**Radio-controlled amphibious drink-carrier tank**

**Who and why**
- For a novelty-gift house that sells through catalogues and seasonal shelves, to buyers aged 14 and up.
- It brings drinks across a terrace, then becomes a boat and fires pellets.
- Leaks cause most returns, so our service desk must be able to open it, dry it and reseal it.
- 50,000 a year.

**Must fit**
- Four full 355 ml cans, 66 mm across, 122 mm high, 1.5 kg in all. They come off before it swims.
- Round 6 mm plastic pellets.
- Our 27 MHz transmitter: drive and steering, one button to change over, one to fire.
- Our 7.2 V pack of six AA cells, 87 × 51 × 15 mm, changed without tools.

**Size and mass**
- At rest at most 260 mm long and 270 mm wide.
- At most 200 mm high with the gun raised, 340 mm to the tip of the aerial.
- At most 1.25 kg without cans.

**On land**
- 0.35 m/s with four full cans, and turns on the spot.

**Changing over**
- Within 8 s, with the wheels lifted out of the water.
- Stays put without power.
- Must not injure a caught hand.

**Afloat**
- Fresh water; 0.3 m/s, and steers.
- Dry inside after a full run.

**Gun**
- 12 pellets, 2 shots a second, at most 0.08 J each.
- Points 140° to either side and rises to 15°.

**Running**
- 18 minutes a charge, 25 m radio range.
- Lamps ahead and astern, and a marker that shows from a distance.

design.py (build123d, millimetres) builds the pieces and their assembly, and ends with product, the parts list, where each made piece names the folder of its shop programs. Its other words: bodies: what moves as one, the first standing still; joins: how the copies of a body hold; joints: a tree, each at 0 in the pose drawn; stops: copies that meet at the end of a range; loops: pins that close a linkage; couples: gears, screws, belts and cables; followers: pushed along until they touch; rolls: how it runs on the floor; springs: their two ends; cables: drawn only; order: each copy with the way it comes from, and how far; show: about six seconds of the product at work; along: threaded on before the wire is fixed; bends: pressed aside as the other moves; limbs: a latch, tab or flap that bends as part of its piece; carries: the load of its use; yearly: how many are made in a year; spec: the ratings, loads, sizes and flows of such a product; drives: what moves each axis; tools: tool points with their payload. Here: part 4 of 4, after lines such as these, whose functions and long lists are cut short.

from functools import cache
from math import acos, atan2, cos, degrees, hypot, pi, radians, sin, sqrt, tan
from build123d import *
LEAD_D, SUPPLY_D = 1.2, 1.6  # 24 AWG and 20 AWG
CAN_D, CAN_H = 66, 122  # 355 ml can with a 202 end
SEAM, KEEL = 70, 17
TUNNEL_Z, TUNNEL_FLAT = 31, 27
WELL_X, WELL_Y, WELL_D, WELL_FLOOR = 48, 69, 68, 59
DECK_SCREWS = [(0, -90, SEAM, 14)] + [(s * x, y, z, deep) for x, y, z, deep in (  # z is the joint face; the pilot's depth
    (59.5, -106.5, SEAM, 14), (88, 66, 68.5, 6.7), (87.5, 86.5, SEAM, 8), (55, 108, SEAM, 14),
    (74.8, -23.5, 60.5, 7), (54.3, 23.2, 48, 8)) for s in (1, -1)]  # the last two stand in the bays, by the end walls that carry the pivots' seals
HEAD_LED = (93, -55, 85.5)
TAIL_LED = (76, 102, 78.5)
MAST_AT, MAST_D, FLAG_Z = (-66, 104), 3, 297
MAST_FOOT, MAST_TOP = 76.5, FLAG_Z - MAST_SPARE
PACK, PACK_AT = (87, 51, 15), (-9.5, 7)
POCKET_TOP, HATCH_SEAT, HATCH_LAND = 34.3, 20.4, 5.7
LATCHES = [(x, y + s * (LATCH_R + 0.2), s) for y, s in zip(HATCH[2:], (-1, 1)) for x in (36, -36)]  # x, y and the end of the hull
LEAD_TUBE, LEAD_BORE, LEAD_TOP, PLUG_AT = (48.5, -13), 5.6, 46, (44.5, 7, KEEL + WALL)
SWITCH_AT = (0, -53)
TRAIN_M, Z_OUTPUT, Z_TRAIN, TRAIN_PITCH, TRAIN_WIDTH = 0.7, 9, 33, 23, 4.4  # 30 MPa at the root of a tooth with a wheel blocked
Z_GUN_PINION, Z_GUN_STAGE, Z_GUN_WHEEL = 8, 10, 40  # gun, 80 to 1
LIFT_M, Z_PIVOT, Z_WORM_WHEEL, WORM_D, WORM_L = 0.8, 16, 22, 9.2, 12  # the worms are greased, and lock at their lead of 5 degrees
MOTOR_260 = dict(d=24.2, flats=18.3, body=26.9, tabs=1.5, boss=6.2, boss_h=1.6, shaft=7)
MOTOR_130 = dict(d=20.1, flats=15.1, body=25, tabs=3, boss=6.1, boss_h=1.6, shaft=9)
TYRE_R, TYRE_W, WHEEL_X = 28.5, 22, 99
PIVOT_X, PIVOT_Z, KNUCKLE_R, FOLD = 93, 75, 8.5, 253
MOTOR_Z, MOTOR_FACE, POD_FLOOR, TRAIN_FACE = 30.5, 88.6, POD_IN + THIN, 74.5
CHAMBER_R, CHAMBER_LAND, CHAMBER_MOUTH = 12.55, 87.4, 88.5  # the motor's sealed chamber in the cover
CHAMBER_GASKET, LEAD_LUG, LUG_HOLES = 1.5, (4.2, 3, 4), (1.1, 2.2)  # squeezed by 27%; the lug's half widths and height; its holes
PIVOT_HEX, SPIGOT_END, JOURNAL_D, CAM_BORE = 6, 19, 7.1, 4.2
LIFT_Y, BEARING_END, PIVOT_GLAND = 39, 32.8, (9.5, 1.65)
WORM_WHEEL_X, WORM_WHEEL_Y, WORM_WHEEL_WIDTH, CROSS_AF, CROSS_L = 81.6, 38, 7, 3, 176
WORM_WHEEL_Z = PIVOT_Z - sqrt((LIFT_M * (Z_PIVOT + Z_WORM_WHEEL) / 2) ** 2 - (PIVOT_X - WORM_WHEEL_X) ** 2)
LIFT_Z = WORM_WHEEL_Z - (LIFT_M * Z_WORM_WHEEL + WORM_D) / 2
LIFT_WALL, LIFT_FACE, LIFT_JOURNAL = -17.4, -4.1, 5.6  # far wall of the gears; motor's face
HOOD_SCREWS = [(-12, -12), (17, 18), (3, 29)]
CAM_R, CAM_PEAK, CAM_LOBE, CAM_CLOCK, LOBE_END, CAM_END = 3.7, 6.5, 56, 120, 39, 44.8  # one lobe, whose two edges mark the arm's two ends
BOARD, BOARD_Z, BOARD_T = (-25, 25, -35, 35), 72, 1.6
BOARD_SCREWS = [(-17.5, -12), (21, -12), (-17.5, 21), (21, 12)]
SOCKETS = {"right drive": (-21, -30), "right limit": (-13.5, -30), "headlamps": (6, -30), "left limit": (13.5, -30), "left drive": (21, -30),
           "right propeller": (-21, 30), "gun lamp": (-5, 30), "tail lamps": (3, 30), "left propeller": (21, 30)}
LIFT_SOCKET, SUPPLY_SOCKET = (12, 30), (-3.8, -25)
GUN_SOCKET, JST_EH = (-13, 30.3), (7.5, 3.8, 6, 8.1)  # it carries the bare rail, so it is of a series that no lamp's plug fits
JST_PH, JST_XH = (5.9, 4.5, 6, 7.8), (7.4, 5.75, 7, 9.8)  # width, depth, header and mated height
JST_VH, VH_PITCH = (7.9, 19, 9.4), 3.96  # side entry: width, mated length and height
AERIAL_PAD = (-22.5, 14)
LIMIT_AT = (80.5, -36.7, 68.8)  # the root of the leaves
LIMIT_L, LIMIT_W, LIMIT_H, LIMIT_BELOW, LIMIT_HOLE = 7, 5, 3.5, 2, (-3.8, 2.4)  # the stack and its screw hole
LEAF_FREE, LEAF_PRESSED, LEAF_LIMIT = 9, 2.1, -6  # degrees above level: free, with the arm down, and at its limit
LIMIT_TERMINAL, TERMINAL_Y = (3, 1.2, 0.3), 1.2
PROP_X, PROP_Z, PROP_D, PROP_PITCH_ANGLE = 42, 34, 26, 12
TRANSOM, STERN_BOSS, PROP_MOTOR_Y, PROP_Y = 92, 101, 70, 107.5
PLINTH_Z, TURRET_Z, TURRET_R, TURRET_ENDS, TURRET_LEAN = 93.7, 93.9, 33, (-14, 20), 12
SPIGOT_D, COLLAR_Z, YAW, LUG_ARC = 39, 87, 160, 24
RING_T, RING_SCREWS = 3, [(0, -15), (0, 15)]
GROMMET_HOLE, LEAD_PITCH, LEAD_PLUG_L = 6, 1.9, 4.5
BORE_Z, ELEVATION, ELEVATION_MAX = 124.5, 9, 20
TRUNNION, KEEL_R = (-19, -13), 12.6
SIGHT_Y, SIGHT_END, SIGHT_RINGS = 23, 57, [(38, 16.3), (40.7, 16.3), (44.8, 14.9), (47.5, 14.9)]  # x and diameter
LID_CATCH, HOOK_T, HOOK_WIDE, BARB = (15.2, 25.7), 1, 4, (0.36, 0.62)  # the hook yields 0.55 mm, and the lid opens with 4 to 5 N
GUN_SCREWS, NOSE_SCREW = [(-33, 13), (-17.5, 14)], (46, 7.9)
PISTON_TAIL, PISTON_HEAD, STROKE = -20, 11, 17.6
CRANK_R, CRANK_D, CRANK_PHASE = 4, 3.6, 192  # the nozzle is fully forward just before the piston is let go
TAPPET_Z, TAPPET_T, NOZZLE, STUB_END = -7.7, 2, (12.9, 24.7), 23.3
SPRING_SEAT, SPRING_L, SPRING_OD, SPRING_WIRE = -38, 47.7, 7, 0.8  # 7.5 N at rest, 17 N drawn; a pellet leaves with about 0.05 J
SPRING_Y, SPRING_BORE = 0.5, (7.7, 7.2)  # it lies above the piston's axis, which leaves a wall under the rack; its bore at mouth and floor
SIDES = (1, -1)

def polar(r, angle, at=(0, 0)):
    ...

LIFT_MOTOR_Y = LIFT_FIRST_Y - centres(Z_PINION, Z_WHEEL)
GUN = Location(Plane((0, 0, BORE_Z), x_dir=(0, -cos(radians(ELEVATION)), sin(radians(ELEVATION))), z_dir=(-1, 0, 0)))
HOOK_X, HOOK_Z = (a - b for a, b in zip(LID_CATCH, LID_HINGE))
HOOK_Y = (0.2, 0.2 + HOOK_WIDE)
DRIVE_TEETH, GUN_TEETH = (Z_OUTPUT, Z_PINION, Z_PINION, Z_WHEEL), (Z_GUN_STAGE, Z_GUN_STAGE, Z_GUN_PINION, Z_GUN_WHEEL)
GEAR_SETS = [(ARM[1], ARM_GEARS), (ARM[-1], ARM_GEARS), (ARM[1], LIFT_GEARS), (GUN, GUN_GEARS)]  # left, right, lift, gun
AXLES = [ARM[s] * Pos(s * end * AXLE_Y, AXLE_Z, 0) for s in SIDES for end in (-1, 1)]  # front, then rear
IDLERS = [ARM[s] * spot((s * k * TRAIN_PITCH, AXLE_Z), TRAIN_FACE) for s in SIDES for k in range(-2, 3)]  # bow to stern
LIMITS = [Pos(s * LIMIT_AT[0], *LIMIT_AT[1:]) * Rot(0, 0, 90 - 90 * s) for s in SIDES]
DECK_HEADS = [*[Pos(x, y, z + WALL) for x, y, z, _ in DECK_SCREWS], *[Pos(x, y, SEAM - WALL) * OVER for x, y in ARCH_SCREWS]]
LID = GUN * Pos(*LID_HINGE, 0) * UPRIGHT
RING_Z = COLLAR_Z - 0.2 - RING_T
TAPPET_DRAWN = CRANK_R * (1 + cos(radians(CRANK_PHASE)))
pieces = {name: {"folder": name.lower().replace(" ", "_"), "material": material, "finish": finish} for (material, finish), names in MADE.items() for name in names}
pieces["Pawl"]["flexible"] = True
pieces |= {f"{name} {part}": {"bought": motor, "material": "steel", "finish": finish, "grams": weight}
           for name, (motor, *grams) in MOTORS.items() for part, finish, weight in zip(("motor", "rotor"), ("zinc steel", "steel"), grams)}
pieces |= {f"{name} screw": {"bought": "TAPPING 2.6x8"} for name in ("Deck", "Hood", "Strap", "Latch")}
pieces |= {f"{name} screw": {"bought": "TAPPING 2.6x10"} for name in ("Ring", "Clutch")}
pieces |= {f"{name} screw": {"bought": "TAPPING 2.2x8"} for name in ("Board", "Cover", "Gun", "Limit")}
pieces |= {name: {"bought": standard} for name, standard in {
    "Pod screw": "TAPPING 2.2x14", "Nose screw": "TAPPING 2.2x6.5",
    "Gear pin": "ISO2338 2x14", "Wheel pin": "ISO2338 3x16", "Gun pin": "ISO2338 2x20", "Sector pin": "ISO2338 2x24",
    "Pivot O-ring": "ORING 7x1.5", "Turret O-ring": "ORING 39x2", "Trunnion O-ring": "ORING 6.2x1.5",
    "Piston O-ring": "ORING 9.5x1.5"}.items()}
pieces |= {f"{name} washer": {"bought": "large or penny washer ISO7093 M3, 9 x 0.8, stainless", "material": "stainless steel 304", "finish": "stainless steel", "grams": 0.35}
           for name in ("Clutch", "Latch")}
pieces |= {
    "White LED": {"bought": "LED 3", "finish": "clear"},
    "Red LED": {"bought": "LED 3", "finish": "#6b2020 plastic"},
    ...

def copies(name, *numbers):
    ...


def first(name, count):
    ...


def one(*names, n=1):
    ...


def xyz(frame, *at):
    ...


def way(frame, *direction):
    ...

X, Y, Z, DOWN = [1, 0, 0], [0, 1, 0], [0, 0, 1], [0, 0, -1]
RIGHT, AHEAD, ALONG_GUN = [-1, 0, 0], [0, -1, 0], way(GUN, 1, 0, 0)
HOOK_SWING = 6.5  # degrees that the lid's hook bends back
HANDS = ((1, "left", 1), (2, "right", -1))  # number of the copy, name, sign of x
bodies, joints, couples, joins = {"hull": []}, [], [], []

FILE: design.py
def body(name, parts, on, at, axis, kind="hinge", **more):
    """A body and the joint of the same name that carries it."""
    bodies[name] = parts
    joints.append({"name": name, "type": kind, "on": on, "moves": name, "at": at, "axis": axis, **more})


def mesh(follower, driver, ratio, *between):
    couples.append({"follows": follower, "drive": driver, "ratio": ratio, "between": list(between)})


def motor_train(name, on, number, axis, last, last_copy, last_teeth):
    """Two compound gears and a motor behind the last gear."""
    frame, (second_at, first_at, motor_at) = GEAR_SETS[number - 1]
    if name == "gun":
        rotor, pinion, fast, slow, (slow_teeth, fast_teeth, pinion_teeth, wheel) = "Gun rotor-1", "Gun pinion-1", *first("Gun gear", 2), GUN_TEETH
    else:
        rotor, pinion, fast, slow, (slow_teeth, fast_teeth, pinion_teeth, wheel) = *one("Drive rotor", "Pinion", "Compound gear", "Output gear", n=number), DRIVE_TEETH
    body(f"{name} second gear", [slow], on, xyz(frame * second_at), axis)
    body(f"{name} first gear", [fast], on, xyz(frame * first_at), axis)
    body(f"{name} rotor", [rotor, pinion], on, xyz(frame * motor_at), axis)
    mesh(f"{name} second gear", last, -last_teeth / slow_teeth, slow, last_copy)
    mesh(f"{name} first gear", f"{name} second gear", -wheel / fast_teeth, fast, slow)
    mesh(f"{name} rotor", f"{name} first gear", -wheel / pinion_teeth, pinion, fast)
    joins.append([pinion, rotor, "press"])


CONNECTORS = [*first("Connector", len(SOCKETS)), "Gun connector-1", "Lift connector-1", "Supply connector-1"]
CLUTCH = ("Pivot gear", "Clutch ring", "Clutch spring", "Clutch cap", "Clutch washer", "Clutch screw")
for n, hand, s in HANDS:
    arm, pair, four, six = f"{hand} arm", (2 * n - 1, 2 * n), range(4 * n - 3, 4 * n + 1), range(6 * n - 5, 6 * n + 1)
    body(arm, [*one("Arm frame", "Arm cover", "Pod case", "Drive motor", "Motor gasket", "Shaft seal", "Pivot shaft", "Pivot lever", "Pivot cam", "Pivot plug", *CLUTCH, n=n),
               *copies("Cover screw", *six), *copies("Pod screw", *four), *copies("Gear pin", *pair), *copies("Bush", *pair), *copies("Pivot O-ring", *pair)],
         "hull", [s * PIVOT_X, 0, PIVOT_Z], [0, -s, 0], range=[0, FOLD], lifted=True)
    joins += [[*one("Pivot plug", "Pivot cam", n=n), "press"]]
    for k, end in zip(pair, ("front", "rear")):
        body(f"{hand} {end} wheel", one("Axle", "Axle gear", "Rim", "Tyre", n=k), arm, xyz(AXLES[k - 1], 0, 0, WHEEL_X), X)
        joins += [[*one(*names, n=k), "press"] for names in (("Axle gear", "Axle"), ("Rim", "Axle"))]
        joins += [[f"Tyre-{k}", f"Rim-{k}", "glue"], [f"Bush-{k}", f"Arm frame-{n}", "press"]]
    idlers = [(f"{hand} idler {k + 1}", f"Idler-{5 * n - 4 + k}") for k in range(5)]
    for (name, copy), place in zip(idlers, IDLERS[5 * n - 5:]):
        body(name, [copy], arm, xyz(place), X)
    train = [(f"{hand} front wheel", f"Axle gear-{pair[0]}"), *idlers, (f"{hand} rear wheel", f"Axle gear-{pair[1]}")]
    for (driver, driver_copy), (follower, copy) in zip(train, train[1:]):
        mesh(follower, driver, -1, copy, driver_copy)
    motor_train(hand, arm, n, X, *idlers[2], Z_TRAIN)
    body(f"{hand} worm wheel", [f"Worm wheel-{n}"], "hull", [s * WORM_WHEEL_X, WORM_WHEEL_Y, round(WORM_WHEEL_Z, 3)], [0, -s, 0])
    body(f"{hand} switch lever", [f"Limit lever-{n}"], "hull", xyz(LIMITS[n - 1]), [0, -s, 0], range=[LEAF_LIMIT - LEAF_PRESSED, LEAF_FREE - LEAF_PRESSED])
    propeller = f"{hand.title()} propeller-1"
    body(f"{hand} propeller", [*one("Water rotor", "Coupling", "Propeller shaft", n=n), propeller], "hull", [s * PROP_X, PROP_Y, PROP_Z], Y)
    joins += [[*one(*names, n=n), "press"] for names in (("Coupling", "Water rotor"), ("Coupling", "Propeller shaft"))] + [[propeller, f"Propeller shaft-{n}", "press"]]
    joins += [[f"{name}-{n}", "Hull-1", "glue"] for name in ("Stern tube", "Propeller guard")]
    joins += [[f"Shaft seal-{n}", f"Arm frame-{n}", "press"], [f"Shaft seal-{n + 2}", "Hull-1", "press"]]
    joins += [[f"{hand.title()} lens-1", "Deck-1", "glue"], [f"White LED-{n}", "Deck-1", "glue"], [f"Red LED-{n}", "Deck-1", "glue"],
              [f"Trunnion-{n}", "Turret skirt-1", "glue"], [f"{hand.title()} worm-1", "Cross shaft-1", "press"]]

body("lift", one("Cross shaft", "Left worm", "Right worm", "Lift gear"), "hull", [0, LIFT_Y, round(LIFT_Z, 3)], RIGHT, range=[0, FOLD * Z_PIVOT], lifted=True)
for n, hand, _ in HANDS:
    mesh(f"{hand} worm wheel", "lift", -1 / Z_WORM_WHEEL, f"Worm wheel-{n}", f"{hand.title()} worm-1")
    mesh(f"{hand} arm", f"{hand} worm wheel", -Z_WORM_WHEEL / Z_PIVOT, f"Pivot gear-{n}", f"Worm wheel-{n}")
motor_train("lift", "hull", 3, RIGHT, "lift", "Lift gear-1", Z_TRAIN)

body("turret", [*one("Turret skirt", "Turret plate", "Turret ring", "Turret O-ring", "Grommet"), *first("Ring screw", 2), *first("Trunnion", 2), *first("Trunnion O-ring", 2)],
     "hull", [0, 0, TURRET_Z], Z, range=[-YAW, YAW], holds_by=["Turret O-ring-1", "Deck-1"])
body("gun", [*one("Left gun shell", "Right gun shell", "Muzzle", "Sight lens", "Hopper", "Breech", "Barrel", "Cylinder", "Spring guide", "Piston spring", "Pawl"),
             *one("Sector pin", "Gun pin", "Stub pin", "Gun motor", "Nose screw"), *first("Gun screw", len(GUN_SCREWS)), "Red LED-3"],
     "turret", xyz(GUN, *TRUNNION), RIGHT, range=[-ELEVATION, ELEVATION_MAX - ELEVATION], holds_by=["Trunnion O-ring-1", "Left gun shell-1"])
body("lid", ["Hopper lid-1"], "gun", xyz(LID), RIGHT, range=[0, 100], holds_by=["Hopper lid-1", "Left gun shell-1"], after={"lid hook": HOOK_SWING})
body("sector", ["Sector gear-1"], "gun", xyz(GUN, *TRUNNION), RIGHT)
body("piston", one("Piston", "Piston O-ring"), "gun", xyz(GUN), ALONG_GUN, "slide", range=[-STROKE, 0])
body("tappet", ["Tappet-1"], "gun", xyz(GUN), ALONG_GUN, "slide", range=[-round(TAPPET_DRAWN, 2), round(2 * CRANK_R - TAPPET_DRAWN, 2)])
motor_train("gun", "gun", 4, RIGHT, "sector", "Sector gear-1", Z_GUN_WHEEL)
body("can", ["Drink can-1"], "hull", [WELL_X, -WELL_Y, WELL_FLOOR], Z, "slide", range=[0, 130], loose=True)

for k, (x, y, _) in enumerate(LATCHES, 1):
    body(f"latch {k}", [f"Hatch latch-{k}"], "hull", [x, y, KEEL], Z, holds_by=[f"Hatch latch-{k}", "Hatch-1"])

TOP_SCREWS, LOW_SCREWS = range(1, len(DECK_SCREWS) + 1), range(len(DECK_SCREWS) + 1, len(DECK_HEADS) + 1)
joins += [[plug, "Deck-1", "press"] for plug in (*copies("Screw plug", *TOP_SCREWS), "Drain bung-1", "Mast-1")]
joins += [[plug, "Hull-1", "press"] for plug in (*copies("Screw plug", *LOW_SCREWS), "Tube plug-1")]
joins += [[socket, "Receiver board-1", "solder"] for socket in CONNECTORS]
joins += [["Flag-1", "Mast-1", "press"], ["Turret plate-1", "Turret skirt-1", "glue"], ["Grommet-1", "Turret plate-1", "press"], ["Hatch gasket-1", "Hatch-1", "glue"],
          ["Muzzle-1", "Right gun shell-1", "glue"], ["Stub pin-1", "Right gun shell-1", "press"], ["Red LED-3", "Left gun shell-1", "glue"],
          ["Hopper-1", "Breech-1", "press"], ["Barrel-1", "Breech-1", "press"]]


# ---- Order of assembly. Leads go through plugs and grommet before their ends are crimped.
def put(parts, direction=None, travel=40):
    return {"put": [parts] if isinstance(parts, str) else parts, **({"from": direction, "travel": travel} if direction else {})}

def group(name, steps, direction, travel):
    """Built aside, then put in."""
    return [{"group": name, "steps": steps}, put(f"@{name}", direction, travel)]


PIVOT_DRAW = BEARING_END - SPIGOT_END + 0.4


def arm_steps(n, hand, s):
    """The gears are stacked in the pod case, and the frame comes down on them last. The arm is hung by pushing its pivots in from inside the hull."""
    out, inward, pair, four, six = [s, 0, 0], [-s, 0, 0], (2 * n - 1, 2 * n), range(4 * n - 3, 4 * n + 1), range(6 * n - 5, 6 * n + 1)
    frame = [put(f"Arm frame-{n}"), put(copies("Bush", *pair), out, 10), put(one("Shaft seal", "Motor gasket", "Pivot lever", n=n), out, 20),
             *group(f"{hand} motor", [put(one("Drive motor", "Drive rotor", n=n))], out, 15), put(f"Pinion-{n}", inward, 12),
             put(f"Arm cover-{n}", out, 35), put(copies("Cover screw", *six), inward, 20)]
    steps = [put(f"Pod case-{n}"), put(copies("Gear pin", *pair), out, 20), *[put(copies("Idler", *[5 * n - 4 + k for k in ks]), out, 12) for ks in ((0, 2, 4), (1, 3))],
             put(f"Output gear-{n}", out, 20), put(f"Compound gear-{n}", out, 20),
             *[step for k in pair for step in group(f"axle {k}", [put(f"Axle-{k}"), put(f"Axle gear-{k}", inward, 15)], out, 15)],
             *group(f"{hand} frame", frame, out, 35), put(copies("Pod screw", *four), inward, 20)]
    cam = [put(f"Pivot cam-{n}"), put(f"Pivot O-ring-{pair[0]}", Y, 15), put(f"Pivot plug-{n}", AHEAD, 10)]
    pivot = [put(f"Pivot shaft-{n}"), put(f"Pivot O-ring-{pair[1]}", AHEAD, 15), *[put(part, Y, 30) for part in one(*CLUTCH, n=n)]]
    return [*group(f"{hand} arm", steps, out, 40),
            *[step for name, parts, end in ((f"{hand} cam", cam, -1), (f"{hand} pivot", pivot, 1))
              for step in ({"group": name, "steps": parts}, {"put": [f"@{name}"], "path": [[0, end * PIVOT_DRAW, 0], [0, 0, 20]]})]]


def stern_steps(n, hand, s):
    return [put(f"Shaft seal-{n + 2}", Y, 25), put(f"Stern tube-{n}", Y, 25),
            *group(f"{hand} propeller motor", [put(one("Water motor", "Water rotor", n=n)), put(f"Coupling-{n}", Y, 10)], Z, 55),
            put(f"Motor strap-{n}", Z), put(copies("Strap screw", 2 * n - 1, 2 * n), Z), put(f"Propeller shaft-{n}", Y),
            put(f"Propeller guard-{n}", Y, 25), put(f"{hand.title()} propeller-1", Y, 25)]


lift_steps = [put("Cross shaft-1"), put("Lift gear-1", RIGHT, 90), put("Left worm-1", X, 25), put("Right worm-1", RIGHT, 25),
              *[step for k, name in ((6, "Output"), (5, "Compound")) for step in group(f"lift gear {k}", [put(f"Gear pin-{k}"), put(f"{name} gear-3", X, 15)], X, 15)],
              *group("lift motor", [put(one("Drive motor", "Drive rotor", n=3)), put("Pinion-3", RIGHT, 10)], X, 15)]
gun_steps = [put("Left gun shell-1"), put(one("Gun motor", "Gun rotor"), RIGHT), put(one("Sector pin", "Gun pin", "Pawl", "Hopper lid"), RIGHT),
             *group("air pump", [put("Piston-1"), put("Piston O-ring-1", ALONG_GUN, 10), put("Cylinder-1", ALONG_GUN), put("Tappet-1", ALONG_GUN, 15),
                                 put("Breech-1", ALONG_GUN, 10), put("Barrel-1", ALONG_GUN, 10), put("Hopper-1", way(GUN, 0, 1, 0), 10),
                                 *[put(part, way(GUN, -1, 0, 0), 50) for part in one("Piston spring", "Spring guide")]], RIGHT, 40),
             put("Sector gear-1", RIGHT), put("Gun gear-2", RIGHT), put("Gun pinion-1", RIGHT), put(["Red LED-3", "Sight lens-1"], RIGHT),
             *group("right shell", [put("Right gun shell-1"), put("Gun gear-1", X, 25), put("Stub pin-1", X, 25)], RIGHT, 40), put([*first("Gun screw", len(GUN_SCREWS)), "Nose screw-1"], X), put("Muzzle-1", ALONG_GUN, 15)]
turret_steps = [put("Turret skirt-1"), *group("gun", gun_steps, Z, 40),
                *[step for n, hand, s in HANDS for step in group(f"{hand} trunnion", [put(f"Trunnion-{n}"), put(f"Trunnion O-ring-{n}", [-s, 0, 0], 6)], [s, 0, 0], 25)],
                put("Turret plate-1", DOWN, 20), put(["Turret O-ring-1", "Grommet-1"], DOWN, 10)]
deck_steps = [put("Deck-1"), put(first("White LED", 2), Z, 15), put(first("Red LED", 2), DOWN, 25), put(one("Left lens", "Right lens"), Z, 20),
              *group("turret", turret_steps, Z, 20), put("Turret ring-1", DOWN), put(first("Ring screw", 2), DOWN)]
order = [put("Hull-1"), put("Main switch-1", Z, 50), put("Switch nut-1", DOWN, 20), put("Tube plug-1", Z),
         *[step for hand in HANDS for step in stern_steps(*hand)],
         *group("lift", lift_steps, Z, 40), put("Lift hood-1", Z), put(first("Hood screw", len(HOOD_SCREWS)), Z),
         *group("receiver", [put("Receiver board-1"), put(CONNECTORS, Z, 10)], Z, 20), put(first("Board screw", len(BOARD_SCREWS)), Z),
         *[step for n, hand, s in HANDS for step in (*group(f"{hand} worm wheel", [put(f"Wheel pin-{n}"), put(f"Worm wheel-{n}", Y, 15)], Z, 30),
                                                     put(one("Limit switch", "Limit terminals", "Limit lever", n=n), Z, 15), put(f"Limit screw-{n}", Z, 15), *arm_steps(n, hand, s))],
         put("Deck gasket-1", Z, 25), *group("deck", deck_steps, Z, 50),
         *[put(copies(name, *numbers), way_in, travel) for name in ("Deck screw", "Screw plug")
           for numbers, way_in, travel in ((TOP_SCREWS[:-4], Z, 40), (TOP_SCREWS[-4:], Z, 80), (LOW_SCREWS, DOWN, 20))],
         *[step for n, _, s in HANDS for k in (2 * n - 1, 2 * n) for step in group(f"wheel {k}", [put(f"Rim-{k}"), put(f"Tyre-{k}", [-s, 0, 0], 25)], [s, 0, 0], 25)],
         put(one("Drain bung", "Mast"), Z, 20), put("Flag-1", Z, 30),
         put(one("Battery", "Battery plug"), DOWN, 25), *group("hatch", [put("Hatch-1"), put("Hatch gasket-1", Z, 10)], DOWN, 15),
         *[put(first(name, len(LATCHES)), DOWN, 15) for name in ("Hatch latch", "Latch washer", "Latch screw")],
         put("Drink can-1", Z)]

# ---- Wiring
def wire(d, colour, *points):
    """Points are (body, place) or (body, place, heading); without a heading the wire runs fairly between its neighbours."""
    at = [Vector(p[1]) for p in points]
    legs = [(b - a).normalized() for a, b in zip(at, at[1:])]
    headings = [Vector(p[2]) if len(p) > 2 else legs[max(k - 1, 0)] + legs[min(k, len(legs) - 1)] for k, p in enumerate(points)]
    return {"d": d, "finish": f"{colour} plastic", "through": [[p[0], [round(v, 2) for v in a], [round(v, 3) for v in h.normalized()]] for p, a, h in zip(points, at, headings)]}


def route(*places, on="hull", side=1):
    """Places (x, y, z) or (x, y, z, heading) on one body, mirrored for the right side."""
    flip = lambda v: (side * v[0], *v[1:3])
    return [(on, flip(p), *map(flip, p[3:])) for p in places]


def in_gun(*places):
    return [("gun", xyz(GUN, *p[:3]), *[way(GUN, *h) for h in p[3:]]) for p in places]


def back(points):
    return [(*p[:2], *[[-v for v in h] for h in p[2:]]) for p in points[::-1]]


def pole(socket, k, heading=Z):
    """Pole -1 or 1 of a plug on the receiver."""
    (x, y), half, size = (SOCKETS[socket], 1, JST_PH) if socket in SOCKETS else {"gun": (GUN_SOCKET, 1.25, JST_EH), "lift": (LIFT_SOCKET, 1.25, JST_XH)}[socket]
    return "hull", (x + k * half, y, BOARD_Z + BOARD_T + size[3]), heading


def headlamp_lead(s, k):
    """From the gap between bay and well up to one lead of a headlamp."""
    x, y, z = HEAD_LED
    return route((32, -GAP_Y, 80.5 + k * 0.5), (60, -GAP_Y, 80.5 + k * 0.5, X), (76, -42 - k * 0.6, 80), (87, -50.5 - k * 0.6, 78),
                 (x + k * 1.25, y + 3.9, 82, Z), (x + k * 1.25, y + 3.9, z - 0.25, Z), side=s)


def tail_lamp_lead(s, k):
    """From the channel between the rear wells, under a well, up to one lead of a tail lamp."""
    x, y, z = TAIL_LED
    return route((13, 66 - k, 54.5), (40, 77 - k, 54.5), (66 + k, 92 - k, 55.3), (x - 1 + k, y - 1.5, 60), (x + k * 1.25, y, z - 5, Z), side=s)


GAP_Y, POLES = 31.9, ((-1, "red"), (1, "black"))
# One rail: the 7.2 V pack, through its 15 A plug, the 10 A main switch, a 10 A socket and a MOSFET that guards against reversal, on 20 AWG leads.
# The motors take about 8 A if all stall at once, through a resettable fuse that holds 5 A. The 3.3 V regulator of radio and decoder is fed ahead of that fuse.
# Five MOSFET bridges drive the wheels and the propeller (0.6 A at stall) of each side, and the lift (2.5 A). A shunt under each wheel bridge tells the decoder its current.
# The gun's motor (1.2 A) has a low-side MOSFET, and so have the lamps (10 to 15 mA a string). These leads are 24 AWG, those of the deck's lamps 28.
# Each arm's limit switch pulls a decoder input low near both ends of the arm's swing. The main switch cuts everything. The yellow lead is the aerial, and ends free in the mast.
# The decoder's program is left out. It must stop all motors when the signal ends, shorten a wheel motor's pulses above 1.5 A, and let a bridge coast for 50 us before it brakes
# or reverses. It runs the lift until both switches have opened and closed again, 8 s at most, and then for 1.5 s at half duty, which seats the arms on their stops;
# an arm that has slipped thus comes back in step
cables = []
for n, hand, s in HANDS:
    for k, colour in POLES:
        tab, (lug_x, lug_z), across_cam = MOTOR_260["d"] / 3, LUG_HOLES, PIVOT_Z - k * LEAD_PITCH / 2
        lug, flat = CHAMBER_LAND + lug_z, MOTOR_Z + MOTOR_260["flats"] / 2 + 0.9
        cables.append(wire(LEAD_D, colour, pole(f"{hand} drive", s * k),
                           *route((26 + k * 0.7, -GAP_Y + 0.5, 86.2 - k * 0.65, X), (40, -GAP_Y, 84 - k * 0.65), (58, -GAP_Y, 84 - k * 0.65, X), (74, -39, 82 - k * 0.65),
                                  (82, -50, 78 - k * 0.65), (88, -55, 75.5 - k * 0.8), (PIVOT_X, -49, across_cam, Y), side=s),
                           *route((PIVOT_X, -CAM_END, across_cam, Y), (PIVOT_X, -SPIGOT_END, across_cam, Y), (PIVOT_X, -8.5 - k, 68), (91, k * 1.5 - 1.5, 54),
                                  (lug, k * lug_x, MOTOR_Z + CHAMBER_R + 3, DOWN), (lug, k * lug_x, MOTOR_Z + CHAMBER_R, DOWN), (lug + 4, k * 1.6, flat, X), (111, k * 3.6, flat, X),
                                  (116.4, k * 5.5, MOTOR_Z + 6, DOWN), (116.4, k * tab, MOTOR_Z + 1, DOWN), on=f"{hand} arm", side=s)))
        cables.append(wire(0.8, colour, pole(f"{hand} limit", s * k),
                           *route((17.5 + k, -33.5, 85 - k * 0.5), (27, -33.5, 79 - k * 0.5), (40, -GAP_Y, 75 - k * 0.5), (56, -GAP_Y, 72 - k * 0.5, X),
                                  (LIMIT_AT[0] - LIMIT_L - LIMIT_TERMINAL[0], LIMIT_AT[1] + k * TERMINAL_Y, LIMIT_AT[2], X), side=s)))
        tab = MOTOR_130["d"] / 3
        cables.append(wire(LEAD_D, colour, pole(f"{hand} propeller", s * k),
                           *route((25.5 + k, 32, 86.6), (31 + k * 0.8, 33.8, 80, DOWN), (31 + k * 0.8, 33.8, 52, DOWN), (PROP_X - 3 + k * 5, 39.5, 43.5),
                                  (PROP_X + k * tab, 43, PROP_Z + 1, DOWN), side=s)))
for k, colour in POLES:
    y = LIFT_MOTOR_Y + k * MOTOR_260["d"] / 3
    cables.append(wire(LEAD_D, colour, pole("lift", k), *route((15 + k, 35 - k * 0.7, 87.6), (22, 37 - k * 0.7, 83), (27.8, 33.3 - k * 0.7, 70, DOWN), (28.2, 33 - k * 0.7, 56),
                                                              (29 - k, 25, 49.5), (29.5 - k, y + 7, 50.5), (LIFT_FACE + MOTOR_260["body"] + MOTOR_260["tabs"], y, LIFT_Z, RIGHT))))
    for socket, j in (("gun", -1), ("gun lamp", 1)):
        # a loop between the rear wells lets the deck be held open while they are plugged in, and takes the turret's twist
        x, y, lane = j * LEAD_PITCH / 2, k * LEAD_PITCH / 2, 1.4 * (j + k / 2)
        start = [pole(socket, k), *route((pole(socket, k)[1][0], 36, 87, Y), (lane - 5, 56, 86.5, Y), (lane - 4, 74, 85, Y), (lane - 2, 81, 78, DOWN), (lane, 73, 72, AHEAD),
                                        (lane, 48, 80), (lane - 0.5, 32, 83.2, AHEAD), (lane, 18, 80), (lane, 6, 78.6, AHEAD)),
                 *route((x, y, RING_Z + 0.5, Z), (x, y, RING_Z + RING_T + LEAD_PLUG_L, Z), on="turret")]
        keel = [(k * 0.7 - 1, -25.6, -j * 0.7, Y)]
        if socket == "gun":
            inside = [(-2.6, -20.5 + k, -4 - k), (-2.7, -17.5 + k * 0.6, -13), (3.1, -16.4 - (k > 0) * 1.4, -18.9, X)]
            inside += [(16.5, -16.4, -18.9, X)] * (k > 0)
        else:
            inside = [(-2 + k * 0.65, -19, -3), (-3.3 + k * 0.65, -12, -11.5), (-1.5, -3, -12.3 + k * 0.65), (15, 1.5, -12.3 + k * 0.65), (23, 8, -10.5 + k * 0.65),
                      (31.5, 10, -7.5 + k * 0.65), (35.5, 17.5, -3 + k * 0.65), (42.2, SIGHT_Y, k * 1.25, X)]
        cables.append(wire(LEAD_D, colour, *start, *in_gun(*keel, *inside)))
    # both halves of the battery plug have 70 mm of lead, so that it can be drawn out of the pocket and parted
    (px, py, pz), tube_x, low, high = PLUG_AT, LEAD_TUBE[0] + k * (SUPPLY_D + 0.8) / 2, PLUG_AT[2] + 2.6, POCKET_TOP - 2.2
    cables.append(wire(SUPPLY_D, colour, *route((PACK_AT[0] + PACK[0] / 2, 25 + k * 1.5, 26.5, (1, -0.5, 0.2)), (39.5 + k, 15, high, AHEAD), (39.5 + k, -9, high, AHEAD),
                                               (px - 2 + k * 2, -15, 26.8, DOWN), (px + k * 2.5, py - 10, low, Y))))
    feed = route((px + k * 2.5, py + 10, low, Y), (px + 2 + k * 2, 29, 26.8, Z), (tube_x, 23, high, AHEAD), (tube_x, 2, high - 2.5, AHEAD), (tube_x, -7.5, high - 2.5, AHEAD),
                 (tube_x, LEAD_TUBE[1], POCKET_TOP + 1, Z), (tube_x, LEAD_TUBE[1], LEAD_TOP, Z), (44 + k, -18, 51.3, (-0.6, -0.8, 0)), (20, -38 + k * 2, 51.5))
    x = SUPPLY_SOCKET[0] + k * VH_PITCH / 2
    plug = route((x, -53, 66, Z), (x, SUPPLY_SOCKET[1] + 1 - JST_VH[1], BOARD_Z + BOARD_T + 4, Y))
    if k < 0:
        cables += [wire(SUPPLY_D, colour, *feed, *route((2.4, SWITCH_AT[1], TUNNEL_Z + 16, (-0.3, -0.5, -1)))), wire(SUPPLY_D, colour, *route((-2.4, SWITCH_AT[1], TUNNEL_Z + 16, Z)), *plug)]
    else:
        cables.append(wire(SUPPLY_D, colour, *feed, *route((4, -47, 57)), *plug))
    cables.append(wire(0.8, colour, pole("headlamps", k), *route((6 - k * 3, -35, 86.6), (4 - k * 12 - (k > 0) * 8, -37, 85)), *headlamp_lead(-k, -1)))
    cables.append(wire(0.8, colour, pole("tail lamps", k), *route((5 + k, 36, 85), (6 - k, 47, 70), (-k * 4, 57, 58)), *tail_lamp_lead(-k, -1)))
cables += [wire(0.8, "white", *back(headlamp_lead(1, 1)), *route((16, -38, 83), (0, -46, 85), (-16, -38, 83)), *headlamp_lead(-1, 1)),
           wire(0.8, "white", *back(tail_lamp_lead(1, 1)), *tail_lamp_lead(-1, 1)),
           wire(0.8, "yellow", *route((*AERIAL_PAD, BOARD_Z + BOARD_T, Z), (-24.3, 19, 79), (-26.5, 29, 76), (-27.5, 34.5, 66), (-30, 42, 56), (-36, 50, 54.8), (-58, 88, 55.2), (-64.8, 101.5, 57.3),
                                      (*MAST_AT, 66, Z), (*MAST_AT, MAST_TOP - 5, Z)))]

product = {
    "name": "RC amphibious drink-carrier tank", "yearly": 50000, "pieces": pieces, "bodies": bodies, "joins": joins, "joints": joints, "couples": couples,
    "stops": [{"joint": "turret", "at": end * YAW, "between": ["Turret ring-1", "Deck-1"]} for end in SIDES]
             + [{"joint": "gun", "at": angle - ELEVATION, "between": ["Left gun shell-1", "Turret plate-1"]} for angle in (0, ELEVATION_MAX)],
    "followers": [{"joint": "piston", "between": ["Piston-1", "Sector gear-1"], "toward": 1},
                  *[{"joint": f"{hand} switch lever", "between": [f"Limit lever-{n}", f"Pivot cam-{n}"], "toward": 1} for n, hand, _ in HANDS]],
    "loops": [{"between": ["tappet", "sector"], "type": "slot", "at": xyz(GUN, *polar(CRANK_R, CRANK_PHASE, TRUNNION), TAPPET_Z - TAPPET_T / 2), "axis": RIGHT, "along": way(GUN, 0, 1, 0)}],
    "limbs": [{"name": "lid hook", "of": "Hopper lid-1", "box": [[HOOK_X - 2, HOOK_Y[0] - 1, HOOK_Z - 2], [HOOK_X + 1, HOOK_Y[1] + 1, -0.3]],
               "at": xyz(LID, HOOK_X - HOOK_T / 2, 0, -0.3), "axis": X, "range": [0, HOOK_SWING]}],
    "bends": [["Pawl-1", "Sector gear-1"]],
    "springs": [{"copy": "Piston spring-1", "from": ["gun", xyz(GUN, SPRING_SEAT, SPRING_Y)], "to": ["piston", xyz(GUN, SPRING_SEAT + SPRING_L, SPRING_Y)]}],
    "rolls": {"along": AHEAD, "wheels": [[f"{hand} {end} wheel", f"Tyre-{2 * n - 1 + k}"] for n, hand, _ in HANDS for k, end in enumerate(("front", "rear"))]},
    "drives": [*[{"joint": f"{hand} front wheel", "by": one("Drive motor", "Drive rotor", n=n), "rated": 0.18, "peak": 0.35, "speed": 840} for n, hand, _ in HANDS],
               {"joint": "lift", "by": one("Drive motor", "Drive rotor", n=3), "rated": 0.2, "peak": 0.67, "speed": 840},
               *[{"joint": f"{hand} propeller", "by": one("Water motor", "Water rotor", n=n), "rated": 0.0015, "peak": 0.003, "speed": 31500} for n, hand, _ in HANDS],
               {"joint": "sector", "by": one("Gun motor", "Gun rotor"), "rated": 0.06, "peak": 0.25, "speed": 940}],
    "tools": [{"on": "Deck-1", "at": [0, 0, WELL_FLOOR + CAN_H / 2], "payload_kg": 1.5}],
    "carries": [{"on": ["Deck-1"], "newtons": 15}],
    "cables": cables, "order": order,
    "show": [{"move": {"turret": -45, "gun": 8}, "seconds": 0.6}, {"light": True, "seconds": 0.2}, {"move": {"roll": 160}, "seconds": 1.1},
             {"move": {"sector": 720}, "seconds": 0.8, "steady": True}, {"move": {"can": 130, "turret": 0, "gun": 0}, "seconds": 0.8},
             {"move": {"lift": FOLD * Z_PIVOT}, "seconds": 1.8}, {"move": {"left propeller": 1080, "right propeller": -1080}, "seconds": 0.7, "steady": True}],
    "spec": {"grams": 1070, "volts": 7.2, "run_hours": 0.3},
}
